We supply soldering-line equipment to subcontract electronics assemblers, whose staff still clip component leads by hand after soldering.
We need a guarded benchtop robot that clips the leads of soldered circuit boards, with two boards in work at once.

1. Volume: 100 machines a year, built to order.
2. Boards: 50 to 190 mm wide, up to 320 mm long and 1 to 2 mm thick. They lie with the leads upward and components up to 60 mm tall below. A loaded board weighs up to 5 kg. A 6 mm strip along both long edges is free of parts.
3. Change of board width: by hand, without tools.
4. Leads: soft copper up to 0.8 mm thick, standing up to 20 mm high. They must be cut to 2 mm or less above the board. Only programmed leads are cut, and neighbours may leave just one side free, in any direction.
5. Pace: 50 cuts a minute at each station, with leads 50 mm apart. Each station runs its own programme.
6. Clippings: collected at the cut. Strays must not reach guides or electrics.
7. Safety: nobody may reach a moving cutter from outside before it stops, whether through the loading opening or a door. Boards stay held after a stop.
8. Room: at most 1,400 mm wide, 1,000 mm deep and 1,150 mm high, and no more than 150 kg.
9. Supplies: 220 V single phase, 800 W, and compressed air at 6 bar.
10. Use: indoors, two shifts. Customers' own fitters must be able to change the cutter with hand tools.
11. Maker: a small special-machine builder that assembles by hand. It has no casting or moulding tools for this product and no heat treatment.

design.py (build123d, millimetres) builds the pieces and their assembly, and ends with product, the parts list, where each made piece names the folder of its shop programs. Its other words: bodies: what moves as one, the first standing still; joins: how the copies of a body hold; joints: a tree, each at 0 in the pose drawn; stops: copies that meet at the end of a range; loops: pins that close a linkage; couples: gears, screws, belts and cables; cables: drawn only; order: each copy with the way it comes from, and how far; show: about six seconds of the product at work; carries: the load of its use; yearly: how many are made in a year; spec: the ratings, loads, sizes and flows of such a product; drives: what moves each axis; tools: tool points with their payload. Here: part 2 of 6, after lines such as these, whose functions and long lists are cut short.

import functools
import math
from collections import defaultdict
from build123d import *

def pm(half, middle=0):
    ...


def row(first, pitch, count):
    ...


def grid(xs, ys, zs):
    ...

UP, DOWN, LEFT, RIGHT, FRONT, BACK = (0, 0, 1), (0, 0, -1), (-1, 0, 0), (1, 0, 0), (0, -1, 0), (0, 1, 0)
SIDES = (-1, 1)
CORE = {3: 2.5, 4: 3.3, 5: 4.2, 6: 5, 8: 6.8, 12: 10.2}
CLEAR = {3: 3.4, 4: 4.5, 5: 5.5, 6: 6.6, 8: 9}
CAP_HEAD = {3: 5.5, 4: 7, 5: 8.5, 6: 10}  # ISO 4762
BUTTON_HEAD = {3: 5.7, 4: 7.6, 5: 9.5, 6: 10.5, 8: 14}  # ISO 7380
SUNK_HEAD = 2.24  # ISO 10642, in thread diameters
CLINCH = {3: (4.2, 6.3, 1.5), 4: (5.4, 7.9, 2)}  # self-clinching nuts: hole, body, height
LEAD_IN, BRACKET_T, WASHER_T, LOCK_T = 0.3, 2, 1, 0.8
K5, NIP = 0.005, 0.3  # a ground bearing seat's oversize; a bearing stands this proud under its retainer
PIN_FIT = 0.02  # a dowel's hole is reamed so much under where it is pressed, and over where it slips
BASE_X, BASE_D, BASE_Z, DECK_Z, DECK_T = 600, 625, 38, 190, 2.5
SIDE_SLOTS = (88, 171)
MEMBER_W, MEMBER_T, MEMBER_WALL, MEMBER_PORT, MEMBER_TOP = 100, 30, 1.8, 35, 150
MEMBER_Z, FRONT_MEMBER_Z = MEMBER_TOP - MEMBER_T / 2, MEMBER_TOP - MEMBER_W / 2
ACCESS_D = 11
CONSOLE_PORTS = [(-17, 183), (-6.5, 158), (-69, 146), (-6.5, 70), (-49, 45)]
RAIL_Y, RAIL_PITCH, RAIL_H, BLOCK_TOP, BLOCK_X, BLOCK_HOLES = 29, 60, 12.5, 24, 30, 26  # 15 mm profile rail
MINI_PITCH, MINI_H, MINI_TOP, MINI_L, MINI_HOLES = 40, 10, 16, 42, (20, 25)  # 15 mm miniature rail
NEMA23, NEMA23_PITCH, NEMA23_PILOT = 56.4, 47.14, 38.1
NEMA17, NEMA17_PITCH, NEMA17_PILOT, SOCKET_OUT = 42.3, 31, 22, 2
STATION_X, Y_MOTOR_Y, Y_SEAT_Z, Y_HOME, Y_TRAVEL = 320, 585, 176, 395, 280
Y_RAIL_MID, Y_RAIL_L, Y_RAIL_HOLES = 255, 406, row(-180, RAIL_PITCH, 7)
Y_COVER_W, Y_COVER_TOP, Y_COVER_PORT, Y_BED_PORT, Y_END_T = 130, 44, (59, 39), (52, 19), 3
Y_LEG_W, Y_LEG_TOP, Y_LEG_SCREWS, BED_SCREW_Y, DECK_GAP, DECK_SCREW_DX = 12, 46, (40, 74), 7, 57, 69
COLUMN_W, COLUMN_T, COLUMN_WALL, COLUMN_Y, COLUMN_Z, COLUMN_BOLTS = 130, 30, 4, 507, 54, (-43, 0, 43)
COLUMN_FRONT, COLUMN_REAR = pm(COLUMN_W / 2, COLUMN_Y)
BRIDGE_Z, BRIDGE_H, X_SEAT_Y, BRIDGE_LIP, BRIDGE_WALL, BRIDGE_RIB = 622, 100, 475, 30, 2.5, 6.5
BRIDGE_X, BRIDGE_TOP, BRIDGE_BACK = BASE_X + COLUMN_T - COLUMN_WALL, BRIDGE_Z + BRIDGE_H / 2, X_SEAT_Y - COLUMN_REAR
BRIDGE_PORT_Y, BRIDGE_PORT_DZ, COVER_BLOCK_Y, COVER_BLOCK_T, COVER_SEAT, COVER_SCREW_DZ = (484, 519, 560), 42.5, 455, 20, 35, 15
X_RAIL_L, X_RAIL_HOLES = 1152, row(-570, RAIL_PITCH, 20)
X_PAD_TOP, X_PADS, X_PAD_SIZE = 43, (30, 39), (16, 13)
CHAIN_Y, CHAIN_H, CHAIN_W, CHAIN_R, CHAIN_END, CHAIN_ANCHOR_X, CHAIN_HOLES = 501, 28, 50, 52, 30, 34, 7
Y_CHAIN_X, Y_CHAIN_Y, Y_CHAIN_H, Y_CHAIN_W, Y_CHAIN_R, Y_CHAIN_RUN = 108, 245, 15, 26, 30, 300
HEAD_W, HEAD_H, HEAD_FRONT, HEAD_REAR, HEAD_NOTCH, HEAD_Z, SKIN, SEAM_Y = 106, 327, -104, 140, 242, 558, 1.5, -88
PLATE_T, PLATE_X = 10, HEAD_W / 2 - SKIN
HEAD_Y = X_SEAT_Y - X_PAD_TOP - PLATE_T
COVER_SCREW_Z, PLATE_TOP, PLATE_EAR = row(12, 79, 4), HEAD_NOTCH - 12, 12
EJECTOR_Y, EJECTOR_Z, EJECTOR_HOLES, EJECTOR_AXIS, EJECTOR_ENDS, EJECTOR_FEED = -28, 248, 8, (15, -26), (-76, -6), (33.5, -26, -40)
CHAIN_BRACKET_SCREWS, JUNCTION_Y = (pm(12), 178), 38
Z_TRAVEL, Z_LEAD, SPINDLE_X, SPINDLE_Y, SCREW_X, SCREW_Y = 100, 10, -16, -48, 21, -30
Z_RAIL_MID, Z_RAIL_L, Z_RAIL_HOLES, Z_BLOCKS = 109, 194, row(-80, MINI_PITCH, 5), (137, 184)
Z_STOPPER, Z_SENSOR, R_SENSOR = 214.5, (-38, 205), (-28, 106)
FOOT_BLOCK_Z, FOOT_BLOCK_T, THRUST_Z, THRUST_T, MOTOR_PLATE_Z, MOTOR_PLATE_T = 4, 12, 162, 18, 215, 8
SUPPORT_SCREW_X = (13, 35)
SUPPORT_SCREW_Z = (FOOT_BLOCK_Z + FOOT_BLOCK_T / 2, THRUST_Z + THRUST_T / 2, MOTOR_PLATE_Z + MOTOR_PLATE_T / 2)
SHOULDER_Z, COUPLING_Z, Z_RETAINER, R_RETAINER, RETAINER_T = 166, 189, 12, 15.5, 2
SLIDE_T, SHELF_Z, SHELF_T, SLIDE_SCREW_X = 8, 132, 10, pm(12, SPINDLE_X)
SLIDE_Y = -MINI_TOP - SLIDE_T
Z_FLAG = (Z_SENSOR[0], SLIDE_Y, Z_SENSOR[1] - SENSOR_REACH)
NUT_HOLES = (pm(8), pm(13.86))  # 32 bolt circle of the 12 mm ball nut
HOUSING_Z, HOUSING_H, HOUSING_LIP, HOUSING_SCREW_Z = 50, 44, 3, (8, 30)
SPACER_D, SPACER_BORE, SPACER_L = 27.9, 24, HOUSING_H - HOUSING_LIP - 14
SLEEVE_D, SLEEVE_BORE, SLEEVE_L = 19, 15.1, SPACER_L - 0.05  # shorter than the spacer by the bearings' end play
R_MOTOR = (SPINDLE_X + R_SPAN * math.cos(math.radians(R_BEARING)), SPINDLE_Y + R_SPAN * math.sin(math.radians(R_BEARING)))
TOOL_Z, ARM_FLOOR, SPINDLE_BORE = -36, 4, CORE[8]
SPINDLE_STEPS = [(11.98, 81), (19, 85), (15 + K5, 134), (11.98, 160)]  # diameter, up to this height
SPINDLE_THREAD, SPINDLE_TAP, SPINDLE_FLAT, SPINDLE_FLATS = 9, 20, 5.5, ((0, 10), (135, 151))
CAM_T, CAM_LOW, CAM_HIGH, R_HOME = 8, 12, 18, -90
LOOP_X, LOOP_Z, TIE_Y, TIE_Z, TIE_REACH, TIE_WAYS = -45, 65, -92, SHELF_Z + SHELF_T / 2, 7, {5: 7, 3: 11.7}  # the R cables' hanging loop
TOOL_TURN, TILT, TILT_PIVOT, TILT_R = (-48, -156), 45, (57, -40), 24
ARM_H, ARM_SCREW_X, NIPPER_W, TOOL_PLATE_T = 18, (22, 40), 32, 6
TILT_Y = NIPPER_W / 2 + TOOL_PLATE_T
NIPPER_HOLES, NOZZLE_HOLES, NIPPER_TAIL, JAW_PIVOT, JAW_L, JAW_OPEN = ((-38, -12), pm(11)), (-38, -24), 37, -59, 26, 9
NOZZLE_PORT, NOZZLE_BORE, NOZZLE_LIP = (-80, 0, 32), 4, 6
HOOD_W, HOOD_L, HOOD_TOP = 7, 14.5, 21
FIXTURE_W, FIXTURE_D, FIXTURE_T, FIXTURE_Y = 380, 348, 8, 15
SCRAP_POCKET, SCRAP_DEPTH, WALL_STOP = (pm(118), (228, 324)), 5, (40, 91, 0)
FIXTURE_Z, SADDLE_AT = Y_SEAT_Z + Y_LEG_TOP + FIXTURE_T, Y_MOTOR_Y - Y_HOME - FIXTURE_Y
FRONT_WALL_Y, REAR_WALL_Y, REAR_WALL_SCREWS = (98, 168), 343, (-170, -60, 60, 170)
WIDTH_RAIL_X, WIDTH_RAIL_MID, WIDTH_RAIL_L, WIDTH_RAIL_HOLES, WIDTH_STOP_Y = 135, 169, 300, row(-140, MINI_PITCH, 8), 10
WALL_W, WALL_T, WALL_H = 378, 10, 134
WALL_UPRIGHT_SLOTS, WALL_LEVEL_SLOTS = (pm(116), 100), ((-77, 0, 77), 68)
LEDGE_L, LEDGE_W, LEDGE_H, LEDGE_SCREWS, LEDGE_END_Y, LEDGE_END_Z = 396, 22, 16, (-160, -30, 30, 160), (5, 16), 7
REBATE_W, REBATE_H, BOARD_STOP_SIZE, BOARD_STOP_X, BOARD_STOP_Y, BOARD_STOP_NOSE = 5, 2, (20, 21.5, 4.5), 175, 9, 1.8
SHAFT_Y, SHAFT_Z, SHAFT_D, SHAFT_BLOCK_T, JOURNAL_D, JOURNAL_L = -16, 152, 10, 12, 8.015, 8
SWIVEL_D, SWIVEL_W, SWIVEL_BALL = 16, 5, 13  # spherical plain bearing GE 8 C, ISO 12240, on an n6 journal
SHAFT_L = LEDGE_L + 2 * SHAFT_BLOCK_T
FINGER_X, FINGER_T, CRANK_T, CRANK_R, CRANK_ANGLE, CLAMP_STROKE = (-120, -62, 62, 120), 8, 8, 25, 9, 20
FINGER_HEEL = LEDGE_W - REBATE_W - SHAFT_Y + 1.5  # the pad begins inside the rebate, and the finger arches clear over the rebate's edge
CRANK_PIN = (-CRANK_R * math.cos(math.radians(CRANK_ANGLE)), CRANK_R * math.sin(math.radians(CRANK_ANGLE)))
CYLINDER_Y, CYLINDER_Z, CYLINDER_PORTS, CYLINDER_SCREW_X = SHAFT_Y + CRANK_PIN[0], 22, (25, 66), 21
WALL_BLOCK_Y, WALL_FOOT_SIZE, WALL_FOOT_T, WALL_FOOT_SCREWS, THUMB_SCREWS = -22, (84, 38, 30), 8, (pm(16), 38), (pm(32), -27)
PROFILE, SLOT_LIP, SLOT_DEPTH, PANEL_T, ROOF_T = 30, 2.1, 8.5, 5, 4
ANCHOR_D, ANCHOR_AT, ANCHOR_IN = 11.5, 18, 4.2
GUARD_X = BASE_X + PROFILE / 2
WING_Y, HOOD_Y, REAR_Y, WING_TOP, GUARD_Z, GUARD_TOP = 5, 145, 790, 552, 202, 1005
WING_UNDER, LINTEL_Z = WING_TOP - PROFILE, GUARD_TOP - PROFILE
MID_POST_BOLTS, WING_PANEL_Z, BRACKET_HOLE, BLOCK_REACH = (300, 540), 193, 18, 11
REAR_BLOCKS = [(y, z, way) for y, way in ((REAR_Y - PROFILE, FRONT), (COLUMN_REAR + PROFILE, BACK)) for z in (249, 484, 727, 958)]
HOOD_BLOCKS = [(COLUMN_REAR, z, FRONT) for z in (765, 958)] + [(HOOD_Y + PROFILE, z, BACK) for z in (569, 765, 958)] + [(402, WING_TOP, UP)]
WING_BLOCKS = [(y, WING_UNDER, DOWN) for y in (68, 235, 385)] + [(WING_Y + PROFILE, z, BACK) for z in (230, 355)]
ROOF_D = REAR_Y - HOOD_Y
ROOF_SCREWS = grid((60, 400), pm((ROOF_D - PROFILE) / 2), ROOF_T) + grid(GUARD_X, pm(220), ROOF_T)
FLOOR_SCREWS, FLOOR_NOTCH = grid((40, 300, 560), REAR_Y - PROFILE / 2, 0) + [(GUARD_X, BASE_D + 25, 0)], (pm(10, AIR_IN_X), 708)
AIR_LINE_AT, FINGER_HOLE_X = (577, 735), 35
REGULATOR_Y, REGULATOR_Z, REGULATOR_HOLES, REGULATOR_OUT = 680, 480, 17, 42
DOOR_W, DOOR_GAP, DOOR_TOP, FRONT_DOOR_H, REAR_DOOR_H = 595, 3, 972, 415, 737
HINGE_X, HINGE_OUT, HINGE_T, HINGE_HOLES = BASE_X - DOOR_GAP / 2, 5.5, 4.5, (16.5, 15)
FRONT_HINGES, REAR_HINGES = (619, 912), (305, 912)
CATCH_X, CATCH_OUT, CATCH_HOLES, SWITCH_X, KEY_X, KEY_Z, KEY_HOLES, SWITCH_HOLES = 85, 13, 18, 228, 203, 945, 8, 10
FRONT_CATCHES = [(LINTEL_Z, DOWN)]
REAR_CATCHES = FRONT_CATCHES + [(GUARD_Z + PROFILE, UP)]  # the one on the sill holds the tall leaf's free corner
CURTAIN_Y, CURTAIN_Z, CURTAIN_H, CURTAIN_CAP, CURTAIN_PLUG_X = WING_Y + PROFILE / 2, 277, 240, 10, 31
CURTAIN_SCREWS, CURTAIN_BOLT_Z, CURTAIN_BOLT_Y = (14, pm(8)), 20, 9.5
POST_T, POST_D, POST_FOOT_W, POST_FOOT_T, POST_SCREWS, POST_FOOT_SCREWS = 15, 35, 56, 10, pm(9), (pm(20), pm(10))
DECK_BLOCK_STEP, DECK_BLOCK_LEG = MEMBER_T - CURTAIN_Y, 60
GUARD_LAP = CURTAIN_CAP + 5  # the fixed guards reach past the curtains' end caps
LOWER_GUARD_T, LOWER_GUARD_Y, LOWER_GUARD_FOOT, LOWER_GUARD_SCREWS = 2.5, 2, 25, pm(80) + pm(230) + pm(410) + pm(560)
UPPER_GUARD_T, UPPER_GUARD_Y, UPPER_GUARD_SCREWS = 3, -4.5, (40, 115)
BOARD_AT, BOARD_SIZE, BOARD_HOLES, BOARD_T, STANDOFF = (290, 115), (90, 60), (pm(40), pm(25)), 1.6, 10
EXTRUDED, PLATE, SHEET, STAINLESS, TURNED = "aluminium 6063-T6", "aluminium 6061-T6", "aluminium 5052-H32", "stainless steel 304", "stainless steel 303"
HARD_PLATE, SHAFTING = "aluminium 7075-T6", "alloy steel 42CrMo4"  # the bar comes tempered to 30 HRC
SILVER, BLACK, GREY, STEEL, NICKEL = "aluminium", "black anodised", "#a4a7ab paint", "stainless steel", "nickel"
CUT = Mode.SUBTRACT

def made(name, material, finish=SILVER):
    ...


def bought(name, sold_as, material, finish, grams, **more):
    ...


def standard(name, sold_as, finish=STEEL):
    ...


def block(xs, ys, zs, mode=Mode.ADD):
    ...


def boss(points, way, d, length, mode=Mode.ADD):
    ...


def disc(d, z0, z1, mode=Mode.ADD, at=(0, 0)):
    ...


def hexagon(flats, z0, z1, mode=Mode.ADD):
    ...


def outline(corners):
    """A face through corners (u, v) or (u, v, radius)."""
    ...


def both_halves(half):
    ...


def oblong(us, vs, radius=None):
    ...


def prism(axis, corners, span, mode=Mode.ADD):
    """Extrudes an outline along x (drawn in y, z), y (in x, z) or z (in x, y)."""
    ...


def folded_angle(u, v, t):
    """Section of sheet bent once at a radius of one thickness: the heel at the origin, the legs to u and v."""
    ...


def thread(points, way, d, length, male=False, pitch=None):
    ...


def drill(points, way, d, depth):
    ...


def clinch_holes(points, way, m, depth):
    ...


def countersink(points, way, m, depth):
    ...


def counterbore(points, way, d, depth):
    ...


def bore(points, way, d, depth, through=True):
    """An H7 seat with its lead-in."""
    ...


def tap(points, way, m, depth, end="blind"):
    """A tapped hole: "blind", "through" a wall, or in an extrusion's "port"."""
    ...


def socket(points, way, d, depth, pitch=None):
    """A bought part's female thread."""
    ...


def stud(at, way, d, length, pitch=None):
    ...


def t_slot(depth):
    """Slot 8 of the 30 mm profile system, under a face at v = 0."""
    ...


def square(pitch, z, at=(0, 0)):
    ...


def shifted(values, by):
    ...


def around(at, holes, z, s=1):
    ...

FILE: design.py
@made("Bridge cover", EXTRUDED)
def make_bridge_cover():
    with BuildPart() as cover:
        prism("x", both_halves([(9, 3, 0.5), (10, 0, 0.5), (31, 0, 0.5), (31, 2.5, 1), (22, 5, 12)]), pm(BRIDGE_X - 1.5))
        countersink(grid(pm(BRIDGE_X - COVER_BLOCK_T / 2), pm(COVER_SCREW_DZ), 5), DOWN, 4, 5)
    return cover.part


# ---------------------------------------------------------------- heads
HEAD_BOLTS = grid(pm(X_PADS[0]), 0, pm(X_PADS[1], BRIDGE_Z - HEAD_Z))
Z_BLOCK_SCREWS = [p for z in Z_BLOCKS for p in grid(pm(MINI_HOLES[1] / 2, SPINDLE_X), SLIDE_Y, pm(MINI_HOLES[0] / 2, z))]
HOUSING_SCREWS = grid(SLIDE_SCREW_X, -MINI_TOP, shifted(HOUSING_SCREW_Z, HOUSING_Z))
SHELF_SCREWS = grid(SLIDE_SCREW_X, -MINI_TOP, SHELF_Z + SHELF_T / 2)
R_MOTOR_SCREWS = [p for k, p in enumerate(square(NEMA17_PITCH, 0, R_MOTOR)) if k != 1]  # the spindle's pulley hides the fourth corner


@made("Head plate", PLATE)
def make_head_plate():
    ear, tip = PLATE_X - PLATE_EAR, COVER_SCREW_Z[-1] + 6
    with BuildPart() as plate:
        prism("y", both_halves([(PLATE_X, 2, 2), (PLATE_X, tip, 2), (ear, tip, 2), (ear, PLATE_TOP, 3)]), (0, PLATE_T))
        countersink(HEAD_BOLTS, BACK, 5, PLATE_T)
        drill(grid(SUPPORT_SCREW_X, PLATE_T, SUPPORT_SCREW_Z[0]), FRONT, CLEAR[4], PLATE_T)  # the foot block finds its place on the screw
        countersink(grid(SUPPORT_SCREW_X, PLATE_T, SUPPORT_SCREW_Z[1:]), FRONT, 4, PLATE_T)
        tap(grid(SPINDLE_X, 0, shifted(Z_RAIL_HOLES, Z_RAIL_MID)) + [(Z_SENSOR[0], 0, Z_SENSOR[1]), (LOOP_X, 0, TIE_Z)], BACK, 3, PLATE_T, "through")
        tap(grid(CHAIN_BRACKET_SCREWS[0], 0, CHAIN_BRACKET_SCREWS[1]) + [(SPINDLE_X, 0, Z_STOPPER)], BACK, 4, PLATE_T, "through")
        for s in SIDES:
            tap(grid(s * PLATE_X, PLATE_T / 2, COVER_SCREW_Z), (-s, 0, 0), 3, 8)
    return plate.part


def support_taps(thickness):
    tap(grid(shifted(SUPPORT_SCREW_X, -SCREW_X), -SCREW_Y, thickness / 2), FRONT, 4, 7.5)


@made("Screw foot block", PLATE)
def make_screw_foot_block():
    with BuildPart() as foot:
        prism("z", oblong((-14, 19), (-13, -SCREW_Y), 2), (0, FOOT_BLOCK_T))
        bore([(0, 0, FOOT_BLOCK_T)], DOWN, 15, 6, through=False)  # the 696 bearing slides in it, 1 off the floor
        drill([(0, 0, FOOT_BLOCK_T)], DOWN, 12, FOOT_BLOCK_T)
        support_taps(FOOT_BLOCK_T)
    return foot.part


@made("Thrust block", PLATE)
def make_thrust_block():
    top = THRUST_T - NIP
    with BuildPart() as thrust:
        prism("z", oblong((-17, 19), (-17, -SCREW_Y), 2), (0, top))
        bore([(0, 0, top)], DOWN, 22, 14 - NIP, through=False)  # two 708 bearings
        drill([(0, 0, top)], DOWN, 18, top)
        tap(square(2 * Z_RETAINER, top), DOWN, 3, 7)
        support_taps(THRUST_T)
    return thrust.part


def retainer(half_pitch, opening):
    prism("z", oblong(pm(half_pitch + 4.5), pm(half_pitch + 4.5), 3), (0, RETAINER_T))
    drill([(0, 0, RETAINER_T)], DOWN, opening, RETAINER_T)
    drill(square(2 * half_pitch, RETAINER_T), DOWN, CLEAR[3], RETAINER_T)


@made("Thrust retainer", STAINLESS, STEEL)
def make_thrust_retainer():
    with BuildPart() as plate:
        retainer(Z_RETAINER, 18.5)
    return plate.part


@made("Spindle retainer", STAINLESS, STEEL)
def make_spindle_retainer():
    with BuildPart() as plate:
        retainer(R_RETAINER, 24.5)
    return plate.part


@made("Z motor plate", PLATE)
def make_z_motor_plate():
    with BuildPart() as plate:
        prism("z", oblong(pm(28.5), (-28.5, -SCREW_Y), 2), (0, MOTOR_PLATE_T))
        bore([(0, 0, MOTOR_PLATE_T)], DOWN, NEMA23_PILOT + 0.1, MOTOR_PLATE_T)  # NEMA 23 pilot
        tap(square(NEMA23_PITCH, MOTOR_PLATE_T), DOWN, 4, MOTOR_PLATE_T, "through")
        support_taps(MOTOR_PLATE_T)
    return plate.part


@made("Z slide", PLATE)
def make_z_slide():  # its ear carries the home flag
    (left, right), top, ear = pm(18, SPINDLE_X), Z_BLOCKS[1] + 17, Z_FLAG[0] - 6
    with BuildPart() as slide:
        prism("y", [(left, HOUSING_Z, 2), (right, HOUSING_Z, 2), (right, top, 2), (ear, top, 2), (ear, top - 16, 2), (left, top - 16, 2)], (SLIDE_Y, -MINI_TOP))
        drill(Z_BLOCK_SCREWS, BACK, CLEAR[3], SLIDE_T)
        countersink(HOUSING_SCREWS + SHELF_SCREWS, FRONT, 4, SLIDE_T)
        tap([(R_SENSOR[0], SLIDE_Y, R_SENSOR[1])], BACK, 3, SLIDE_T, "through")
        tap([Z_FLAG], BACK, 4, SLIDE_T, "through")
    return slide.part


@made("Z shelf", PLATE)
def make_z_shelf():  # carries the ball nut and the R motor
    with BuildPart() as shelf:
        prism("z", [(-34, SLIDE_Y, 1), (-34, -58, 4), (-21, TIE_Y, 3.5), (LOOP_X - 4.5, TIE_Y, 1), (LOOP_X - 4.5, -100, 1), (26, -100, 4), (39, -58, 4), (39, -10, 4), (6, -10, 2),
                    (6, SLIDE_Y, 3.5)], (0, SHELF_T))
        bore([(SCREW_X, SCREW_Y, 0)], UP, 24.5, SHELF_T)  # the nut finds its place on the screw before it is tightened
        bore([(*R_MOTOR, 0)], UP, NEMA17_PILOT + 1, SHELF_T)  # NEMA 17 pilot, with 0.5 each way to tighten the belt
        drill(R_MOTOR_SCREWS, UP, 4, SHELF_T)
        tap(around((SCREW_X, SCREW_Y), NUT_HOLES, 0), UP, 4, SHELF_T, "through")
        tap(grid(SLIDE_SCREW_X, SLIDE_Y, SHELF_T / 2), FRONT, 4, 10)
        tap([(LOOP_X, -100, SHELF_T / 2)], BACK, 3, 100 + TIE_Y, "through")
    return shelf.part


@made("R housing", PLATE)
def make_r_housing():
    back, top = SLIDE_Y - SPINDLE_Y, HOUSING_H - NIP
    with BuildPart() as housing:
        prism("z", oblong(pm(20), (-20, back), 2), (0, top))
        bore([(0, 0, top)], DOWN, 28, top - HOUSING_LIP, through=False)  # two 6902 bearings
        drill([(0, 0, top)], DOWN, 24, top)
        tap(square(2 * R_RETAINER, top), DOWN, 3, 7)
        tap(grid(shifted(SLIDE_SCREW_X, -SPINDLE_X), back, HOUSING_SCREW_Z), FRONT, 4, 9.5)
    return housing.part


@made("Bearing spacer", PLATE)
def make_bearing_spacer():
    with BuildPart() as spacer:
        disc(SPACER_D, 0, SPACER_L)
        chamfer(spacer.edges().filter_by(GeomType.CIRCLE), LEAD_IN)
        disc(SPACER_BORE, 0, SPACER_L, CUT)
    return spacer.part


@made("Bearing sleeve", TURNED, STEEL)
def make_bearing_sleeve():  # between the inner rings it takes the lock nut's force off the balls
    with BuildPart() as sleeve:
        disc(SLEEVE_D, 0, SLEEVE_L)
        disc(SLEEVE_BORE, 0, SLEEVE_L, CUT)
        chamfer(sleeve.edges().filter_by(GeomType.CIRCLE).group_by(SortBy.RADIUS)[0], LEAD_IN)
    return sleeve.part


@made("Home cam", PLATE)
def make_home_cam():  # its lobe covers the sensor for half a turn, so R knows which way home lies
    with BuildPart() as cam:
        with BuildSketch():
            Circle(CAM_HIGH)
            split(bisect_by=Plane.XZ, keep=Keep.BOTTOM)
            Circle(CAM_LOW)
        extrude(amount=CAM_T)
        bore([(0, 0, CAM_T)], DOWN, 12, CAM_T)
        tap([(0, -CAM_LOW, CAM_T / 2)], BACK, 4, 7, "through")
    return cam.part


@made("Spindle", SHAFTING, NICKEL)
def make_spindle():
    with BuildPart() as spindle:
        low = 0
        for d, high in SPINDLE_STEPS:
            disc(d, low, high)
            low = high
        rims = spindle.edges().filter_by(GeomType.CIRCLE).group_by(Axis.Z)
        chamfer([rims[k].sort_by(SortBy.RADIUS)[-1] for k in (0, -2, -1)], LEAD_IN)
        disc(SPINDLE_BORE, 0, low, CUT)  # hollow
        chamfer(spindle.edges().filter_by(GeomType.CIRCLE).group_by(SortBy.RADIUS)[0], LEAD_IN)
        tap([(0, 0, 0)], UP, 8, SPINDLE_TAP, "port")  # for the tool's draw screw
        for span in SPINDLE_FLATS:  # in one plane, they clock the tool to the home cam and the pulley
            block(pm(6), (-7, -SPINDLE_FLAT), span, CUT)
        thread([(0, 0, SPINDLE_STEPS[2][1])], DOWN, 15, SPINDLE_THREAD, male=True, pitch=1)
    return spindle.part


def cover_holes(s):
    drill(grid(s * HEAD_W / 2, PLATE_T / 2, COVER_SCREW_Z), (-s, 0, 0), CLEAR[3], SKIN)
    clinch_holes(grid(s * HEAD_W / 2, pm(EJECTOR_HOLES, EJECTOR_Y), EJECTOR_Z), (-s, 0, 0), 3, SKIN)


@made("Head cover", SHEET, GREY)
def make_head_cover():
    out, front = HEAD_W / 2, HEAD_FRONT
    with BuildPart() as cover:
        prism("z", [(-out, HEAD_REAR), (-out, front, 4.5), (out, front, 4.5), (out, SEAM_Y), (PLATE_X, SEAM_Y), (PLATE_X, front + SKIN, 3), (-PLATE_X, front + SKIN, 3),
                    (-PLATE_X, HEAD_REAR)], (0, HEAD_H))
        block(pm(out), (PLATE_T, HEAD_REAR), (0, HEAD_NOTCH), CUT)
        cover_holes(-1)
    return cover.part


@made("Head lid", SHEET, GREY)
def make_head_lid():  # right side, top and back, TIG-welded to the cover
    out, bend = HEAD_W / 2, 2 * SKIN
    with BuildPart() as lid:
        prism("y", [(out + u, HEAD_H + v, *r) for u, v, *r in folded_angle(SKIN - HEAD_W, -HEAD_H, SKIN)], (SEAM_Y, HEAD_REAR - bend - 1))
        block(pm(out), (PLATE_T, HEAD_REAR), (0, HEAD_NOTCH), CUT)
        prism("z", [(-PLATE_X, HEAD_REAR), (-PLATE_X, HEAD_FRONT + SKIN, 3), (out - bend - 1, HEAD_FRONT + SKIN, 3), (out - bend - 1, HEAD_REAR)], (HEAD_H - SKIN, HEAD_H))
        prism("z", [(out + u, HEAD_REAR + v, *r) for u, v, *r in folded_angle(SKIN - HEAD_W, -20, SKIN)], (HEAD_NOTCH, HEAD_H - bend - 1))
        cover_holes(1)
    return lid.part


CHAIN_TOP = BRIDGE_TOP + 2 * CHAIN_R - HEAD_Z


@made("Head chain bracket", STAINLESS, STEEL)
def make_head_chain_bracket():
    reach = CHAIN_Y - HEAD_Y - PLATE_T
    with BuildPart() as bracket:
        prism("x", folded_angle(reach + 20, -48, BRACKET_T), pm(20))
        drill(grid(CHAIN_BRACKET_SCREWS[0], 0, CHAIN_BRACKET_SCREWS[1] - CHAIN_TOP - BRACKET_T), BACK, CLEAR[4], BRACKET_T)
        drill(grid(0, pm(CHAIN_HOLES, reach), 0), DOWN, CLEAR[4], BRACKET_T)
        clinch_holes(grid(0, pm(8, JUNCTION_Y - PLATE_T), 0), DOWN, 3, BRACKET_T)
    return bracket.part


# ---------------------------------------------------------------- tools
@made("Tool arm", PLATE, BLACK)
def make_tool_arm():
    with BuildPart() as arm:
        prism("z", [(-14, -14, 4), (14, -14, 4), (49, 4, 3), (49, TILT_Y, 1), (-14, TILT_Y, 4)], (0, ARM_H))
        bore([(0, 0, ARM_H)], DOWN, 12, ARM_H - ARM_FLOOR, through=False)  # a screw draws its floor against the spindle's end
        drill([(0, 0, ARM_H)], DOWN, CLEAR[8], ARM_H)
        tap([(0, -14, ARM_H / 2)], BACK, 4, 9, "through")
        tap(grid(ARM_SCREW_X, TILT_Y, ARM_H / 2), FRONT, 5, 12)
    return arm.part


@made("Tilt plate", HARD_PLATE, BLACK)
def make_tilt_plate():
    x, z = TILT_PIVOT
    with BuildPart() as plate:
        with BuildSketch(Plane.XZ):
            add(outline([(10, 0, 2), (x - 14, 0, 4), (x - 14, z - 11, 8), (x + TILT_R + 10, z - 11, 6), (x + TILT_R + 10, z + 22, 20), (x, ARM_H, 10), (10, ARM_H, 2)]))
            with BuildLine(mode=Mode.PRIVATE) as path:
                CenterArc(TILT_PIVOT, TILT_R, 0.6, 88.8)
            SlotArc(path.wire(), CLEAR[5], mode=CUT)  # the clamp screw meets its ends at 0 and 90 degrees
            with Locations(*grid(ARM_SCREW_X, ARM_H / 2, 0)):
                SlotOverall(11, CLEAR[5], mode=CUT)  # to centre the jaw tip
        extrude(amount=TOOL_PLATE_T, dir=BACK)
        drill([(x, 0, z)], BACK, 5.1, TOOL_PLATE_T)
    return plate.part


@made("Nipper holder", PLATE)
def make_nipper_holder():
    with BuildPart() as holder:
        prism("y", oblong((-45, TILT_R + 8), pm(NIPPER_W / 2), 3), (0, TOOL_PLATE_T))
        countersink(grid(NIPPER_HOLES[0], TOOL_PLATE_T, NIPPER_HOLES[1]), FRONT, 3, TOOL_PLATE_T)
        tap(grid((0, TILT_R), TOOL_PLATE_T, 0), FRONT, 5, TOOL_PLATE_T, "through")
    return holder.part


@made("Suction nozzle", PLATE)
def make_suction_nozzle():
    seat, (x, _, top) = NIPPER_W / 2, NOZZLE_PORT
    with BuildPart() as nozzle:
        prism("y", [(-18, seat), (-18, top - 4, 2), (x + 7, top - 4, 3.5), (x + 7, top), (x - 7, top), (x - 7, NOZZLE_LIP, 3), (x + 9, NOZZLE_LIP, 1), (x + 13, 10.6, 3.5),
                    (-54, 10.6, 1), (-47, seat, 3.5)], pm(7))
        with BuildSketch(Plane.XY.offset(NOZZLE_LIP)), Locations((x + HOOD_L / 2, 0)):  # an upright lead of 25 stands clear in this hood
            SlotCenterToCenter(HOOD_L, HOOD_W)
        extrude(amount=HOOD_TOP - NOZZLE_LIP, mode=CUT)
        drill(grid(NOZZLE_HOLES, 0, top - 4), DOWN, CLEAR[3], top - 4 - seat)
        tap([NOZZLE_PORT], DOWN, 8, 10)
    return nozzle.part


# ---------------------------------------------------------------- fixtures
FIXTURE_BOLTS = grid(pm(Y_LEG_SCREWS[1]), pm(Y_LEG_SCREWS[0], SADDLE_AT), 0)
TABLE_BRACKET_Y, TABLE_BRACKET_Z = Y_CHAIN_Y + CHAIN_END - FIXTURE_Y, DECK_Z + 2 * Y_CHAIN_R + 2 - FIXTURE_Z


@made("Fixture plate", PLATE, BLACK)
def make_fixture_plate():
    with BuildPart() as plate:
        prism("z", oblong(pm(FIXTURE_W / 2), (0, FIXTURE_D), 2), (-FIXTURE_T, 0))
        prism("z", oblong(*SCRAP_POCKET, 8.5), (-SCRAP_DEPTH, 0), CUT)  # catches stray clippings
        tap([WALL_STOP], DOWN, 6, FIXTURE_T, "through")
        countersink(FIXTURE_BOLTS, DOWN, 5, FIXTURE_T)
        countersink(grid(REAR_WALL_SCREWS, REAR_WALL_Y - WALL_T / 2, -FIXTURE_T), UP, 5, FIXTURE_T)
        tap(grid(pm(WIDTH_RAIL_X), shifted(WIDTH_RAIL_HOLES, WIDTH_RAIL_MID), 0), DOWN, 3, FIXTURE_T, "through")
        tap(grid(pm(WIDTH_RAIL_X), WIDTH_STOP_Y, 0), DOWN, 4, FIXTURE_T, "through")
        for s in SIDES:
            tap(grid(s * FIXTURE_W / 2, pm(8, TABLE_BRACKET_Y), -FIXTURE_T / 2), (-s, 0, 0), 4, 10)
    return plate.part


def wall(corners):
    with BuildSketch(Plane.XZ) as face:
        add(outline(corners))
        with Locations(*grid(*WALL_UPRIGHT_SLOTS, 0)):
            SlotOverall(42, 20, rotation=90, mode=CUT)
        with Locations(*grid(*WALL_LEVEL_SLOTS, 0)):
            SlotOverall(58, 20, mode=CUT)
    extrude(face.sketch, WALL_T, dir=BACK)
    tap(grid(LEDGE_SCREWS, WALL_T / 2, WALL_H), DOWN, 4, 11)
    tap(grid(pm(CYLINDER_SCREW_X), 0, CYLINDER_Z), BACK, 5, WALL_T, "through")


@made("Front wall", PLATE, BLACK)
def make_front_wall():
    near, far = pm(10, WIDTH_RAIL_X)
    with BuildPart() as front:
        wall(both_halves([(near, 1), (near, MINI_H + 2, 2), (far, MINI_H + 2, 2), (far, 1), (WALL_W / 2, 1), (WALL_W / 2, WALL_H)]))
        for x in pm(WIDTH_RAIL_X):
            tap(grid(shifted(WALL_FOOT_SCREWS[0], x), 0, WALL_FOOT_SCREWS[1]), BACK, 5, WALL_T, "through")
    return front.part


@made("Rear wall", PLATE, BLACK)
def make_rear_wall():
    with BuildPart() as rear:
        wall(oblong(pm(WALL_W / 2), (0, WALL_H)))
        tap(grid(REAR_WALL_SCREWS, WALL_T / 2, 0), UP, 5, 14)
    return rear.part


@made("Board ledge", PLATE, BLACK)
def make_board_ledge():
    with BuildPart() as ledge:
        block(pm(LEDGE_L / 2), (0, LEDGE_W), (0, LEDGE_H))
        block(pm(LEDGE_L / 2), (LEDGE_W - REBATE_W, LEDGE_W), (LEDGE_H - REBATE_H, LEDGE_H), CUT)
        tap(grid(pm(BOARD_STOP_X), BOARD_STOP_Y, LEDGE_H), DOWN, 4, 8)
        countersink(grid(LEDGE_SCREWS, WALL_T / 2, LEDGE_H), DOWN, 4, LEDGE_H)
        for s in SIDES:
            tap(grid(s * LEDGE_L / 2, LEDGE_END_Y, LEDGE_END_Z), (-s, 0, 0), 4, 10)
    return ledge.part


@made("Board stop", PLATE, BLACK)
def make_board_stop():  # its nose shuts the ledge's rebate: the board's datum along X
    length, width, height = BOARD_STOP_SIZE
    with BuildPart() as stop:
        block(pm(length / 2), (0, width), (0, height))
        chamfer(stop.edges().group_by(Axis.Z)[-1], height - 0.5)  # matches the jaws' lean
        block(pm(length / 2), (LEDGE_W - REBATE_W, width), (-BOARD_STOP_NOSE, 0))
        countersink([(0, BOARD_STOP_Y, height)], DOWN, 4, height)
    return stop.part


def shaft_block(s):
    """About the shaft's axis; x = 0 lies on the ledge's end."""
    low, face = WALL_H - SHAFT_Z, s * SHAFT_BLOCK_T
    prism("x", [(-12, low, 2), (LEDGE_W - SHAFT_Y, low, 1), (LEDGE_W - SHAFT_Y, low + 14, 1), (12, low + 14, 3.5), (12, 12, 2), (-12, 12, 2)], (0, face))
    screws = grid(face, shifted(LEDGE_END_Y, -SHAFT_Y), low + LEDGE_END_Z)
    bore([(face, 0, 0)], (-s, 0, 0), SWIVEL_D - 0.03, (JOURNAL_L + SWIVEL_W) / 2, through=False)  # GE 8 C, pressed; it tilts as the long shaft bows
    drill([(face, 0, 0)], (-s, 0, 0), SWIVEL_BALL, SHAFT_BLOCK_T)
    drill(screws, (-s, 0, 0), CLEAR[4], SHAFT_BLOCK_T)
    counterbore(screws, (-s, 0, 0), 8, 4)


@made("Left shaft block", PLATE)
def make_left_shaft_block():
    with BuildPart() as bearing_block:
        shaft_block(-1)
    return bearing_block.part


@made("Right shaft block", PLATE)
def make_right_shaft_block():
    with BuildPart() as bearing_block:
        shaft_block(1)
    return bearing_block.part


@made("Clamp shaft", SHAFTING, NICKEL)
def make_clamp_shaft():
    with BuildPart() as shaft:
        disc(JOURNAL_D, -SHAFT_L / 2, SHAFT_L / 2)
        chamfer(shaft.edges().filter_by(GeomType.CIRCLE), LEAD_IN)
        disc(SHAFT_D, JOURNAL_L - SHAFT_L / 2, SHAFT_L / 2 - JOURNAL_L)  # h9 bright bar
        drill([(0, SHAFT_D / 2, 0)], FRONT, 3.1, SHAFT_D)  # for the crank's cross screw; it lies level, where bending strains the shaft least
    return shaft.part


@made("Clamp finger", PLATE)
def make_clamp_finger():
    with BuildPart() as finger:
        prism("x", [(-9, -13, 2), (8, -13, 2), (8, 0, 3.5), (FINGER_HEEL - 1, 0, 3.5), (FINGER_HEEL, -3.2), (37.5, -3.2), (37.5, -1.7), (33.5, 2.3), (8, 9, 4), (-9, 9, 3)], pm(FINGER_T / 2))
        bore([(FINGER_T / 2, 0, 0)], LEFT, SHAFT_D + 0.03, FINGER_T)
        tap([(0, 0, -13)], UP, 4, 9, "through")
    return finger.part


@made("Clamp crank", PLATE)
def make_clamp_crank():
    y, z = CRANK_PIN
    with BuildPart() as crank:
        prism("x", [(10, -10, 4), (10, 13, 3), (-8, 13, 4), (y - 6.5, z + 6.5, 5.5), (y - 6.5, z - 5.5, 5.5), (-8, -10, 4)], pm(CRANK_T / 2))
        bore([(CRANK_T / 2, 0, 0)], LEFT, SHAFT_D + 0.03, CRANK_T)
        bore([(CRANK_T / 2, y, z)], LEFT, 6 - PIN_FIT, CRANK_T)
        tap([(0, 1 - SHAFT_D / 2, 0)], FRONT, 3, 7)
        drill([(0, 10, 0)], FRONT, 3.1, 6)
    return crank.part


@made("Cylinder bracket", PLATE)
def make_cylinder_bracket():
    with BuildPart() as bracket:
        prism("z", both_halves([(30, 0), (30, -8, 1), (4, -8, 5.5), (4, CYLINDER_Y - 8, 1)]), pm(10))
        drill(grid(pm(CYLINDER_SCREW_X), 0, 0), FRONT, CLEAR[5], 8)
        bore([(4, CYLINDER_Y, 0)], LEFT, 6 - PIN_FIT, 8)
    return bracket.part


WALL_BLOCK_SCREWS = grid(pm(MINI_HOLES[1] / 2), pm(MINI_HOLES[0] / 2, WALL_BLOCK_Y), MINI_TOP + WALL_FOOT_T)

@made("Wall foot", PLATE, BLACK)
def make_wall_foot():
    (length, width, height), top = WALL_FOOT_SIZE, MINI_TOP + WALL_FOOT_T
    with BuildPart() as foot:
        block(pm(length / 2), (-width, 0), (MINI_TOP, top))
        block(pm(length / 2), (-WALL_FOOT_T, 0), (top, MINI_TOP + height))
        drill(WALL_BLOCK_SCREWS, DOWN, CLEAR[3], WALL_FOOT_T)
        drill(grid(WALL_FOOT_SCREWS[0], 0, WALL_FOOT_SCREWS[1]), FRONT, CLEAR[5], WALL_FOOT_T)
        tap(grid(*THUMB_SCREWS, top), DOWN, 6, WALL_FOOT_T, "through")
    return foot.part


@made("Table chain bracket", STAINLESS, STEEL)
def make_table_chain_bracket():
    reach = STATION_X - FIXTURE_W / 2 - Y_CHAIN_X
    with BuildPart() as bracket:
        prism("y", folded_angle(reach + 13, -TABLE_BRACKET_Z - FIXTURE_T - 2, BRACKET_T), pm(15))
        drill(grid(0, pm(8), -TABLE_BRACKET_Z - FIXTURE_T / 2), RIGHT, CLEAR[4], BRACKET_T)
        drill(grid(pm(CHAIN_HOLES, reach), 0, 0), DOWN, CLEAR[4], BRACKET_T)
    return bracket.part


# ---------------------------------------------------------------- guard
def guard_profile(length, tapped=(), keys_x=(), keys_y=()):
    """30 x 30 profile along z. The tapped ends take a button screw whose head lies in the next profile's slot; the key holes lead to such heads."""
    with BuildSketch() as section:
        RectangleRounded(PROFILE, PROFILE, 2)
        for turn in row(0, 90, 4):
            add(Rot(0, 0, turn) * Pos(0, PROFILE / 2) * t_slot(SLOT_DEPTH), mode=CUT)
        Circle(CORE[8] / 2, mode=CUT)
        with GridLocations(23.2, 23.2, 2, 2):
            Circle(1.9, mode=CUT)
    extrude(section.sketch, length)
    core = PROFILE / 2 - SLOT_DEPTH
    for z in tapped:
        tap([(0, 0, z)], DOWN if z else UP, 8, 20, "port")
    if keys_x:
        drill(grid(core, 0, keys_x), LEFT, 7, 2 * core)
    if keys_y:
        drill(grid(0, core, keys_y), FRONT, 7, 2 * core)


def post_bolt_holes(heights):
    drill(grid(PROFILE / 2, 0, heights), LEFT, ACCESS_D, SLOT_LIP)
    drill(grid(PROFILE / 2 - SLOT_DEPTH, 0, heights), LEFT, CLEAR[6], PROFILE - 2 * SLOT_DEPTH)


def anchor_seat(z):
    counterbore([(0, -PROFILE / 2, z)], BACK, ANCHOR_D, SLOT_DEPTH)


@made("Wing post", EXTRUDED)
def make_wing_post():
    with BuildPart() as post:
        guard_profile(WING_UNDER - COLUMN_Z)
        anchor_seat(WING_UNDER - COLUMN_Z - ANCHOR_AT)
        post_bolt_holes(shifted(SIDE_SLOTS, -COLUMN_Z))
        drill(grid(-PROFILE / 2, 0, shifted(SIDE_SLOTS, -COLUMN_Z)), RIGHT, ACCESS_D, SLOT_LIP)  # so that it fits either side
    return post.part


@made("Wing rail", EXTRUDED)
def make_wing_rail():
    with BuildPart() as rail:
        guard_profile(COLUMN_FRONT - WING_Y)
    return rail.part


@made("Hood post", EXTRUDED)
def make_hood_post():
    length = GUARD_TOP - WING_TOP
    with BuildPart() as post:
        guard_profile(length, keys_x=(length - PROFILE / 2,), keys_y=(length - PROFILE / 2,))
        anchor_seat(ANCHOR_AT)
    return post.part


@made("Mid post", EXTRUDED)
def make_mid_post():
    with BuildPart() as post:
        guard_profile(LINTEL_Z - GUARD_Z, tapped=(LINTEL_Z - GUARD_Z,), keys_x=(PROFILE / 2,))
        post_bolt_holes(shifted(MID_POST_BOLTS, -GUARD_Z))
    return post.part


@made("Rear post", EXTRUDED)
def make_rear_post():
    length = GUARD_TOP - GUARD_Z
    ends = (PROFILE / 2, length - PROFILE / 2)
    with BuildPart() as post:
        guard_profile(length, keys_x=ends, keys_y=ends)
    return post.part


TOP_RAIL_L, SILL_L = ROOF_D - 2 * PROFILE, REAR_Y - COLUMN_REAR - 2 * PROFILE


@made("Top rail", EXTRUDED)
def make_top_rail():
    with BuildPart() as rail:
        guard_profile(TOP_RAIL_L, tapped=(0, TOP_RAIL_L), keys_y=(COLUMN_REAR - HOOD_Y - PROFILE / 2,))
    return rail.part


@made("Sill rail", EXTRUDED)
def make_sill_rail():
    with BuildPart() as rail:
        guard_profile(SILL_L, tapped=(0, SILL_L))
    return rail.part


@made("Cross rail", EXTRUDED)
def make_cross_rail():
    with BuildPart() as rail:
        guard_profile(2 * BASE_X, tapped=(0, 2 * BASE_X))
    return rail.part


def panel_screws(blocks, x):
    return [Vector(x, y, z) + Vector(way) * BLOCK_REACH for y, z, way in blocks]


def side_panel(corners, blocks):
    prism("x", corners, pm(PANEL_T / 2))
    drill(panel_screws(blocks, PANEL_T / 2), LEFT, 6.5, PANEL_T)


@made("Wing panel", "acrylic", "clear")
def make_wing_panel():
    with BuildPart() as panel:
        side_panel(oblong((WING_Y + PROFILE + 1, COLUMN_FRONT - 1), (WING_PANEL_Z, WING_UNDER - 1), 2), WING_BLOCKS)
    return panel.part


@made("Hood panel", "acrylic", "clear")
def make_hood_panel():
    front, step, rear = HOOD_Y + PROFILE + 1, COLUMN_FRONT - 3, COLUMN_REAR - 1
    with BuildPart() as panel:
        side_panel([(front, WING_TOP + 1, 2), (step, WING_TOP + 1, 2), (step, BRIDGE_TOP + 2, 3), (rear, BRIDGE_TOP + 2, 2), (rear, LINTEL_Z - 1, 2), (front, LINTEL_Z - 1, 2)], HOOD_BLOCKS)
    return panel.part


@made("Quarter panel", "acrylic", "clear")
def make_quarter_panel():
    with BuildPart() as panel:
        side_panel(oblong((COLUMN_REAR + PROFILE + 1, REAR_Y - PROFILE - 1), (GUARD_Z + PROFILE + 1, LINTEL_Z - 1), 2), REAR_BLOCKS)
        drill(grid(PANEL_T / 2, pm(REGULATOR_HOLES, REGULATOR_Y), REGULATOR_Z), LEFT, CLEAR[5], PANEL_T)
    return panel.part


@made("Roof panel", "acrylic", "clear")
def make_roof_panel():
    with BuildPart() as panel:
        prism("z", oblong((0.5, BASE_X + PROFILE), pm(ROOF_D / 2), 2), (0, ROOF_T))
        drill(ROOF_SCREWS, DOWN, 6.5, ROOF_T)
    return panel.part


@made("Floor panel", "acrylic", "clear")
def make_floor_panel():  # shuts the guard where it overhangs the base
    (near, far), deep = FLOOR_NOTCH
    front, rear, edge = BASE_D + Y_END_T + 3, REAR_Y - 2, GUARD_X + 12
    with BuildPart() as panel:
        prism("z", [(0.5, front, 2), (near, front, 2), (near, deep, 5), (far, deep, 5), (far, front, 2), (edge, front, 2), (edge, rear, 2), (0.5, rear, 2)], (-ROOF_T, 0))
        drill(FLOOR_SCREWS, DOWN, 6.5, ROOF_T)
        drill([(*AIR_LINE_AT, 0)], DOWN, 12.5, ROOF_T)
    return panel.part


def door(height, hinges, catches):
    """x = 0 is the middle of the opening."""
    edge, face = BASE_X - DOOR_GAP, -PANEL_T / 2
    prism("y", oblong((edge - DOOR_W, edge), (DOOR_TOP - height, DOOR_TOP), 2), pm(PANEL_T / 2))
    drill([p for z in hinges for p in grid(HINGE_X - HINGE_HOLES[0], face, pm(HINGE_HOLES[1], z))], BACK, CLEAR[5], PANEL_T)
    drill(grid(pm(CATCH_HOLES, CATCH_X), face, tuple(z + way[2] * CATCH_OUT for z, way in catches)) + grid(pm(KEY_HOLES, KEY_X), face, KEY_Z), BACK, CLEAR[4], PANEL_T)


@made("Front door", "acrylic", "clear")
def make_front_door():
    with BuildPart() as leaf:
        door(FRONT_DOOR_H, FRONT_HINGES, FRONT_CATCHES)
    return leaf.part


@made("Rear door", "acrylic", "clear")
def make_rear_door():
    with BuildPart() as leaf:
        door(REAR_DOOR_H, REAR_HINGES, REAR_CATCHES)
        drill([(FINGER_HOLE_X, -PANEL_T / 2, BRIDGE_Z)], BACK, 22, PANEL_T)  # to pull it open
    return leaf.part


@made("Strike backing", SHEET)
def make_strike_backing():
    with BuildPart() as backing:
        with BuildSketch(Plane.XZ):
            SlotCenterToCenter(2 * CATCH_HOLES, 16)
        extrude(amount=BRACKET_T)
        drill(grid(pm(CATCH_HOLES), 0, 0), FRONT, CLEAR[4], BRACKET_T)
    return backing.part


@made("Switch bracket", STAINLESS, STEEL)
def make_switch_bracket():
    with BuildPart() as bracket:
        prism("x", folded_angle(-25, -42, BRACKET_T), pm(35))
        drill(grid(pm(22), -BRACKET_T - PROFILE / 2, 0), DOWN, CLEAR[5], BRACKET_T)
        drill(grid(pm(SWITCH_HOLES), 0, KEY_Z - LINTEL_Z), FRONT, CLEAR[4], BRACKET_T)
    return bracket.part


@made("Curtain bracket", STAINLESS, STEEL)
def make_curtain_bracket():
    with BuildPart() as bracket:
        prism("y", folded_angle(22, 31, BRACKET_T), pm(15))
        fillet(bracket.edges().filter_by(Axis.X).group_by(Axis.Z)[-1], 4)
        with BuildSketch(Plane.YZ), Locations((0, CURTAIN_BOLT_Z)):
            SlotOverall(14, CLEAR[5], rotation=90)
        extrude(amount=BRACKET_T, mode=CUT)
        drill(grid(0, pm(CURTAIN_BOLT_Y), CURTAIN_BOLT_Z), RIGHT, CLEAR[5], BRACKET_T)
        drill(grid(*CURTAIN_SCREWS, 0), UP, CLEAR[3], BRACKET_T)
    return bracket.part


@made("Centre post", PLATE, BLACK)
def make_centre_post():
    foot = DECK_Z + POST_FOOT_T
    low, high = CURTAIN_Z - CURTAIN_BOLT_Z - foot, CURTAIN_Z + CURTAIN_H + CURTAIN_BOLT_Z - foot
    with BuildPart() as post:
        block(pm(POST_T / 2), pm(POST_D / 2), (0, WING_TOP - foot))
        tap(grid(POST_T / 2, pm(CURTAIN_BOLT_Y), high) + [(POST_T / 2, 0, low)], LEFT, 5, POST_T, "through")
        tap(grid(0, POST_SCREWS, 0), UP, 6, 13)
        tap([(0, 0, WING_TOP - foot)], DOWN, 5, 10)
    return post.part


@made("Post foot", PLATE, BLACK)
def make_post_foot():
    with BuildPart() as foot:
        block(pm(POST_FOOT_W / 2), pm(POST_D / 2), (0, POST_FOOT_T))
        countersink(grid(0, POST_SCREWS, 0), UP, 6, POST_FOOT_T)
        drill(grid(*POST_FOOT_SCREWS, 0), UP, CLEAR[5], POST_FOOT_T)
    return foot.part


@made("Deck block", PLATE)
def make_deck_block():  # ties the centre post to the front member
    height = DECK_Z - DECK_T - MEMBER_TOP
    with BuildPart() as deck_block:
        block(pm(POST_FOOT_W / 2), pm(POST_D / 2), (0, height))
        block(pm(POST_FOOT_W / 2), (DECK_BLOCK_STEP, POST_D / 2), (-DECK_BLOCK_LEG, 0))
        drill(grid(POST_FOOT_SCREWS[0], DECK_BLOCK_STEP, FRONT_MEMBER_Z - MEMBER_TOP), BACK, CLEAR[5], POST_D / 2 - DECK_BLOCK_STEP)
        tap(grid(*POST_FOOT_SCREWS, height), DOWN, 5, 10)
    return deck_block.part


@made("Lower guard", SHEET, GREY)
def make_lower_guard():  # shuts the gap between the deck and the light curtains
    with BuildPart() as guard:
        prism("x", folded_angle(-LOWER_GUARD_FOOT, CURTAIN_Z + GUARD_LAP - DECK_Z, LOWER_GUARD_T), pm(BASE_X))
        for s in SIDES:  # the ends of the Y covers stand in these notches
            block(pm(Y_COVER_W / 2 + 2, s * STATION_X), (-LOWER_GUARD_FOOT - 1, 1), (-1, Y_SEAT_Z + Y_COVER_TOP + 2 - DECK_Z), CUT)
        drill(grid(LOWER_GUARD_SCREWS, CONSOLE_PORTS[0][0] - LOWER_GUARD_Y, LOWER_GUARD_T), DOWN, CLEAR[4], LOWER_GUARD_T)
    return guard.part


@made("Upper guard", SHEET, GREY)
def make_upper_guard():  # shuts the gap between the light curtains and the front doors, which swing 2 above it
    depth, lip = HOOD_Y - 1 - UPPER_GUARD_Y, WING_TOP + UPPER_GUARD_T - (CURTAIN_Z + CURTAIN_H - GUARD_LAP)
    with BuildPart() as guard:
        prism("x", folded_angle(depth - 10, -lip, UPPER_GUARD_T), pm(BASE_X + PROFILE))
        prism("x", [(depth + u, v, *r) for u, v, *r in folded_angle(-20, -15, UPPER_GUARD_T)], pm(BASE_X - 2))  # stiffens the rear edge between the wing rails
        countersink(grid(pm(GUARD_X), shifted(UPPER_GUARD_SCREWS, -UPPER_GUARD_Y), 0) + [(0, CURTAIN_Y - UPPER_GUARD_Y, 0)], DOWN, 5, UPPER_GUARD_T)
    return guard.part


@made("Output board", "FR4", "green plastic")
def make_output_board():  # switches a station's four valve coils and its Z brake
    with BuildPart() as board:
        with BuildSketch():
            Rectangle(*BOARD_SIZE)
        extrude(amount=BOARD_T)
        drill(grid(*BOARD_HOLES, 0), UP, 3.2, BOARD_T)
    return board.part


# ---------------------------------------------------------------- standard parts
SCREWS = {"Cap": "ISO4762", "Button": "ISO7380", "Sunk": "ISO10642", "Set": "ISO4026"}


def make_screw(kind, m, length):
    r, point = m / 2, 0.1 * m
    with BuildPart() as screw:
        with BuildSketch(Plane.XZ):
            shank = [(0, -length), (r - point, -length), (r, point - length)]
            if kind == "Cap":
                rim, top, key = CAP_HEAD[m] / 2, m, 0.8 * m
                add(outline([*shank, (r, 0), (rim, 0), (rim, top - point), (rim - point, top), (0, top)]))
            elif kind == "Button":
                rim, top, key = BUTTON_HEAD[m] / 2, 0.55 * m, 0.62 * m
                with BuildLine():
                    Polyline((0.4 * m, top), (0, top), *shank, (r, 0), (rim, 0), (rim, 0.15 * top))
                    RadiusArc((0.4 * m, top), (rim, 0.15 * top), 1.1 * m)
                make_face()
            else:
                rim, top, key = SUNK_HEAD * r, 0, (0.6 if kind == "Sunk" else 0.5) * m
                add(outline([*shank, *([(r, r - rim), (rim, 0)] if kind == "Sunk" else [(r, 0)]), (0, 0)]))
        revolve(axis=Axis.Z)
        hexagon(key, top - 0.4 * m, top, CUT)
    screw.part.label = f"{kind} screw M{m}x{length}"
    return screw.part


@standard("Nut M5", "ISO4032 M5")
def make_nut_m5():
    with BuildPart() as nut:
        hexagon(8, 0, 4.7)
        disc(5, 0, 4.7, CUT)
    return nut.part


@standard("Nut M4", "ISO4032 M4")
def make_nut_m4():
    with BuildPart() as nut:
        hexagon(7, 0, 3.2)
        disc(4, 0, 3.2, CUT)
    return nut.part


def clinch_nut(m):
    hole, body, height = CLINCH[m]
    disc(body, 0, height)
    disc(hole, -0.9, 0)
    disc(m, -0.9, height, CUT)


@standard("Clinch nut M3", "CLINCH M3")
def make_clinch_nut_m3():
    with BuildPart() as nut:
        clinch_nut(3)
    return nut.part


@standard("Clinch nut M4", "CLINCH M4")
def make_clinch_nut_m4():
    with BuildPart() as nut:
        clinch_nut(4)
    return nut.part


@standard("Earth stud", "STUD M4x12")
def make_earth_stud():
    with BuildPart() as earth_stud:
        disc(4, 0, 12)
        chamfer(earth_stud.edges().group_by(Axis.Z)[-1], 0.5)
    return earth_stud.part


@standard("Washer M5", "ISO7089 M5")
def make_washer_m5():
    with BuildPart() as washer:
        disc(10, 0, WASHER_T)
        disc(5.3, 0, WASHER_T, CUT)
    return washer.part


@bought("Serrated washer", "serrated lock washer DIN 6798 A 4.3", "stainless steel", STEEL, 0.2)
def make_serrated_washer():  # locks its screw, and bites through anodising and paint to earth the piece
    with BuildPart() as washer:
        disc(8, 0, LOCK_T)
        disc(4.3, 0, LOCK_T, CUT)
    return washer.part


@bought("Earth lug", "crimped earth ring lug M4, 1.5 mm2", "copper", "nickel", 1)
def make_earth_lug():
    with BuildPart() as lug:
        disc(8, 0, 0.8)
        block((0, 8), pm(2), (0, 0.8))
        boss([(7, 0, 2)], RIGHT, 4.5, 7)
        disc(4.3, 0, 0.8, CUT)
    return lug.part


@standard("Foot nut", "ISO4035 M12")
def make_foot_nut():
    with BuildPart() as nut:
        hexagon(18, 0, 6)
        disc(12, 0, 6, CUT)
    return nut.part


BEARINGS = {"696": (6, 8.9, 15, 5), "6801": (12, 14.9, 21, 5), "6902": (15, 19.2, 28, 7), "708": (8, 12.5, 22, 7)}  # bore, inner ring, outside, width


def make_bearing(size, ring):
    inside, land, outside, width = BEARINGS[size]
    with BuildPart() as race:
        disc(land if ring == "inner" else outside, 0, width)
        disc(inside if ring == "inner" else land + 0.1, 0, width, CUT)
        if ring == "outer":
            for z in (0, width - 0.3):  # the seals lie below the faces
                disc(outside - land + inside, z, z + 0.3, CUT)
    race.part.label = f"Bearing {size} {ring} ring"
    return race.part


SWIVEL = "spherical plain bearing GE 8 C, 8 x 16 x 8, PTFE-lined, 5.8 kN"


@bought("Swivel ball", SWIVEL, "bearing steel", "bright steel", 4)
def make_swivel_ball():
    with BuildPart() as ball:
        Sphere(SWIVEL_BALL / 2)
        disc(SWIVEL_D, *pm(JOURNAL_L / 2), Mode.INTERSECT)
        disc(8, *pm(JOURNAL_L / 2), CUT)
    return ball.part


@bought("Swivel ring", SWIVEL, "bearing steel", "blackened steel", 4)
def make_swivel_ring():
    with BuildPart() as ring:
        disc(SWIVEL_D, *pm(SWIVEL_W / 2))
        Sphere(SWIVEL_BALL / 2 + 0.03, mode=CUT)
    return ring.part


def dowel(d, length):
    disc(d, 0, length)
    chamfer(edges().filter_by(GeomType.CIRCLE), 0.1 * d)


@standard("Bed dowel", "ISO2338 4x16")
def make_bed_dowel():
    with BuildPart() as pin:
        dowel(4, 16)
    return pin.part


@standard("Column dowel", "ISO2338 6x35")
def make_column_dowel():
    with BuildPart() as pin:
        dowel(6, 35)
    return pin.part


@bought("Circlip", "external circlip DIN 471 12 x 1", "spring steel", "blackened steel", 0.5, flexible=True)
def make_circlip():
    with BuildPart() as clip:
        disc(14.8, 0, 1)
        disc(11.5, 0, 1, CUT)
        block((0, 8), pm(1), (0, 1), CUT)
    return clip.part


def hammer_head(neck_top):
    """Turned a quarter under the lips of a slot 8 that runs along x; z = 0 is the profile's face."""
    prism("x", both_halves([(8, -SLOT_LIP), (8, -4.5), (6.2, -6.3)]), pm(3.9))
    prism("z", [(-3.9, -8, 3.6), (3.9, -8), (3.9, 8, 3.6), (-3.9, 8)], (-7, 0), Mode.INTERSECT)
    prism("z", [(-3.9, -3.9, 3.6), (3.9, -3.9), (3.9, 3.9, 3.6), (-3.9, 3.9)], (-SLOT_LIP, neck_top))


@bought("Slot nut", "quarter-turn T-nut M5 for slot 8", "steel", "zinc steel", 4)
def make_slot_nut():
    with BuildPart() as nut:
        hammer_head(-0.5)
        socket([(0, 0, -0.5)], DOWN, 5, 5.8)
    return nut.part


@bought("Slot nut M6", "quarter-turn T-nut M6 for slot 8", "steel", "zinc steel", 3.5)
def make_slot_nut_m6():
    with BuildPart() as nut:
        hammer_head(-0.5)
        socket([(0, 0, -0.5)], DOWN, 6, 5.8)
    return nut.part


@bought("Panel block", "quarter-turn panel clip block for slot 8, M5", "PA6", "#8d97a3 plastic", 9)
def make_panel_block():
    with BuildPart() as clip:
        hammer_head(0)
        prism("y", [(-12, 0), (12, 0), (12, 20, 2), (-12, 20, 2)], pm(10))
        for s in SIDES:
            block((s * 5, s * 10), pm(7), (4, 20), CUT)
        socket([(0, -10, BLOCK_REACH)], BACK, 5, 20)
    return clip.part


@bought("Anchor", "anchor connector barrel 11.4 for slot 8", "zinc", "zinc steel", 4)
def make_anchor():
    with BuildPart() as anchor:
        boss([(0, 0, 0)], BACK, ANCHOR_D - 0.1, SLOT_DEPTH)
        disc(5.2, -6, 6, CUT, (0, ANCHOR_IN))
        block(pm(6), (0, SLOT_DEPTH), (4, 6), CUT)
    return anchor.part


@bought("Corner bracket", "die-cast corner bracket 28 x 28 x 20 for slot 8", "aluminium", "zinc steel", 16)
def make_corner_bracket():
    with BuildPart() as bracket:
        prism("y", [(0, 0), (28, 0), (28, 4.5), (4.5, 28), (0, 28)], pm(10))
        block((4.5, 28), pm(7.5), (4.5, 28), CUT)
        boss([(BRACKET_HOLE, 0, 0)], UP, CLEAR[5], 4.5, CUT)
        boss([(0, 0, BRACKET_HOLE)], RIGHT, CLEAR[5], 4.5, CUT)
    return bracket.part


@bought("Profile cap", "end cap for profile 30 x 30", "PA6", "black plastic", 3)
def make_profile_cap():
    with BuildPart() as cap:
        prism("z", oblong(pm(PROFILE / 2), pm(PROFILE / 2), 2), (0, 3))
        disc(CORE[8] - 0.6, -8, 0)
        for z in row(-7, 2.5, 3):  # gripping rings
            disc(CORE[8] + 0.08, z, z + 1.2)
    return cap.part


@bought("Hole plug", "hole plug 11", "PA6", "black plastic", 0.5)
def make_hole_plug():
    with BuildPart() as plug:
        disc(14, 0, 1)
        disc(ACCESS_D - 0.1, -7, 0)
        prism("y", both_halves([(ACCESS_D / 2 + 0.3, -COLUMN_WALL - 0.05), (ACCESS_D / 2 - 0.4, -7)]), pm(1.2))  # snap legs
        disc(ACCESS_D - 1.7, -7, 0, CUT)
    return plug.part


@bought("Foot", "fixed levelling foot M12 x 35, steel base 40, 300 kg", "steel", "chrome", 110)
def make_foot():
    with BuildPart() as foot:
        disc(40, 0, 16)
        fillet(foot.edges().group_by(Axis.Z)[-1], 3)
        hexagon(17, 16, 22)
        stud((0, 0, 22), UP, 12, 35)
    return foot.part


@bought("Standoff", "brass board standoff M3, 10 high, with stud", "brass", "brass", 2)
def make_standoff():
    with BuildPart() as standoff:
        hexagon(5.5, 0, STANDOFF)
        stud((0, 0, 0), DOWN, 3, 6)
        socket([(0, 0, STANDOFF)], DOWN, 3, 7)
    return standoff.part


# ---------------------------------------------------------------- guides and drives
def rail_section(height, play=0):
    w, waist = 7.5 + play, 6.3 + play
    return both_halves([(w, 0), (w, height * 0.45), (waist, height * 0.58), (waist, height * 0.68), (w, height * 0.8), (w, height + play)])


def guide_rail(height, length, holes):
    prism("x", rail_section(height), pm(length / 2))
    boss(grid(holes, 0, 0), UP, 3.5, height, CUT)
    boss(grid(holes, 0, height), DOWN, 6, 4.5, CUT)


@bought("X rail", f"profile rail 15, low, {X_RAIL_L} long", "bearing steel", "ground steel", 1440)
def make_x_rail():
    with BuildPart() as rail:
        guide_rail(RAIL_H, X_RAIL_L, X_RAIL_HOLES)
    return rail.part


@bought("Y rail", f"profile rail 15, low, {Y_RAIL_L} long", "bearing steel", "ground steel", 505)
def make_y_rail():
    with BuildPart() as rail:
        guide_rail(RAIL_H, Y_RAIL_L, Y_RAIL_HOLES)
    return rail.part


@bought("Z rail", f"miniature profile rail 15, {Z_RAIL_L} long", "bearing steel", "ground steel", 205)
def make_z_rail():
    with BuildPart() as rail:
        guide_rail(MINI_H, Z_RAIL_L, Z_RAIL_HOLES)
    return rail.part


@bought("Width rail", f"miniature profile rail 15, {WIDTH_RAIL_L} long", "bearing steel", "ground steel", 318)
def make_width_rail():
    with BuildPart() as rail:
        guide_rail(MINI_H, WIDTH_RAIL_L, WIDTH_RAIL_HOLES)
    return rail.part


@bought("Guide block", "ball carriage for profile rail 15, low, with wipers, 7.8 kN", "bearing steel", "ground steel", 150)
def make_guide_block():
    with BuildPart() as carriage:
        block(pm(20), pm(17), (4.5, BLOCK_TOP))
        block(pm(28.5), pm(16.5), (4.5, BLOCK_TOP - 1))
        prism("x", rail_section(RAIL_H, 0.05), pm(29), CUT)
        socket(square(BLOCK_HOLES, BLOCK_TOP), DOWN, 4, 6)
    return carriage.part
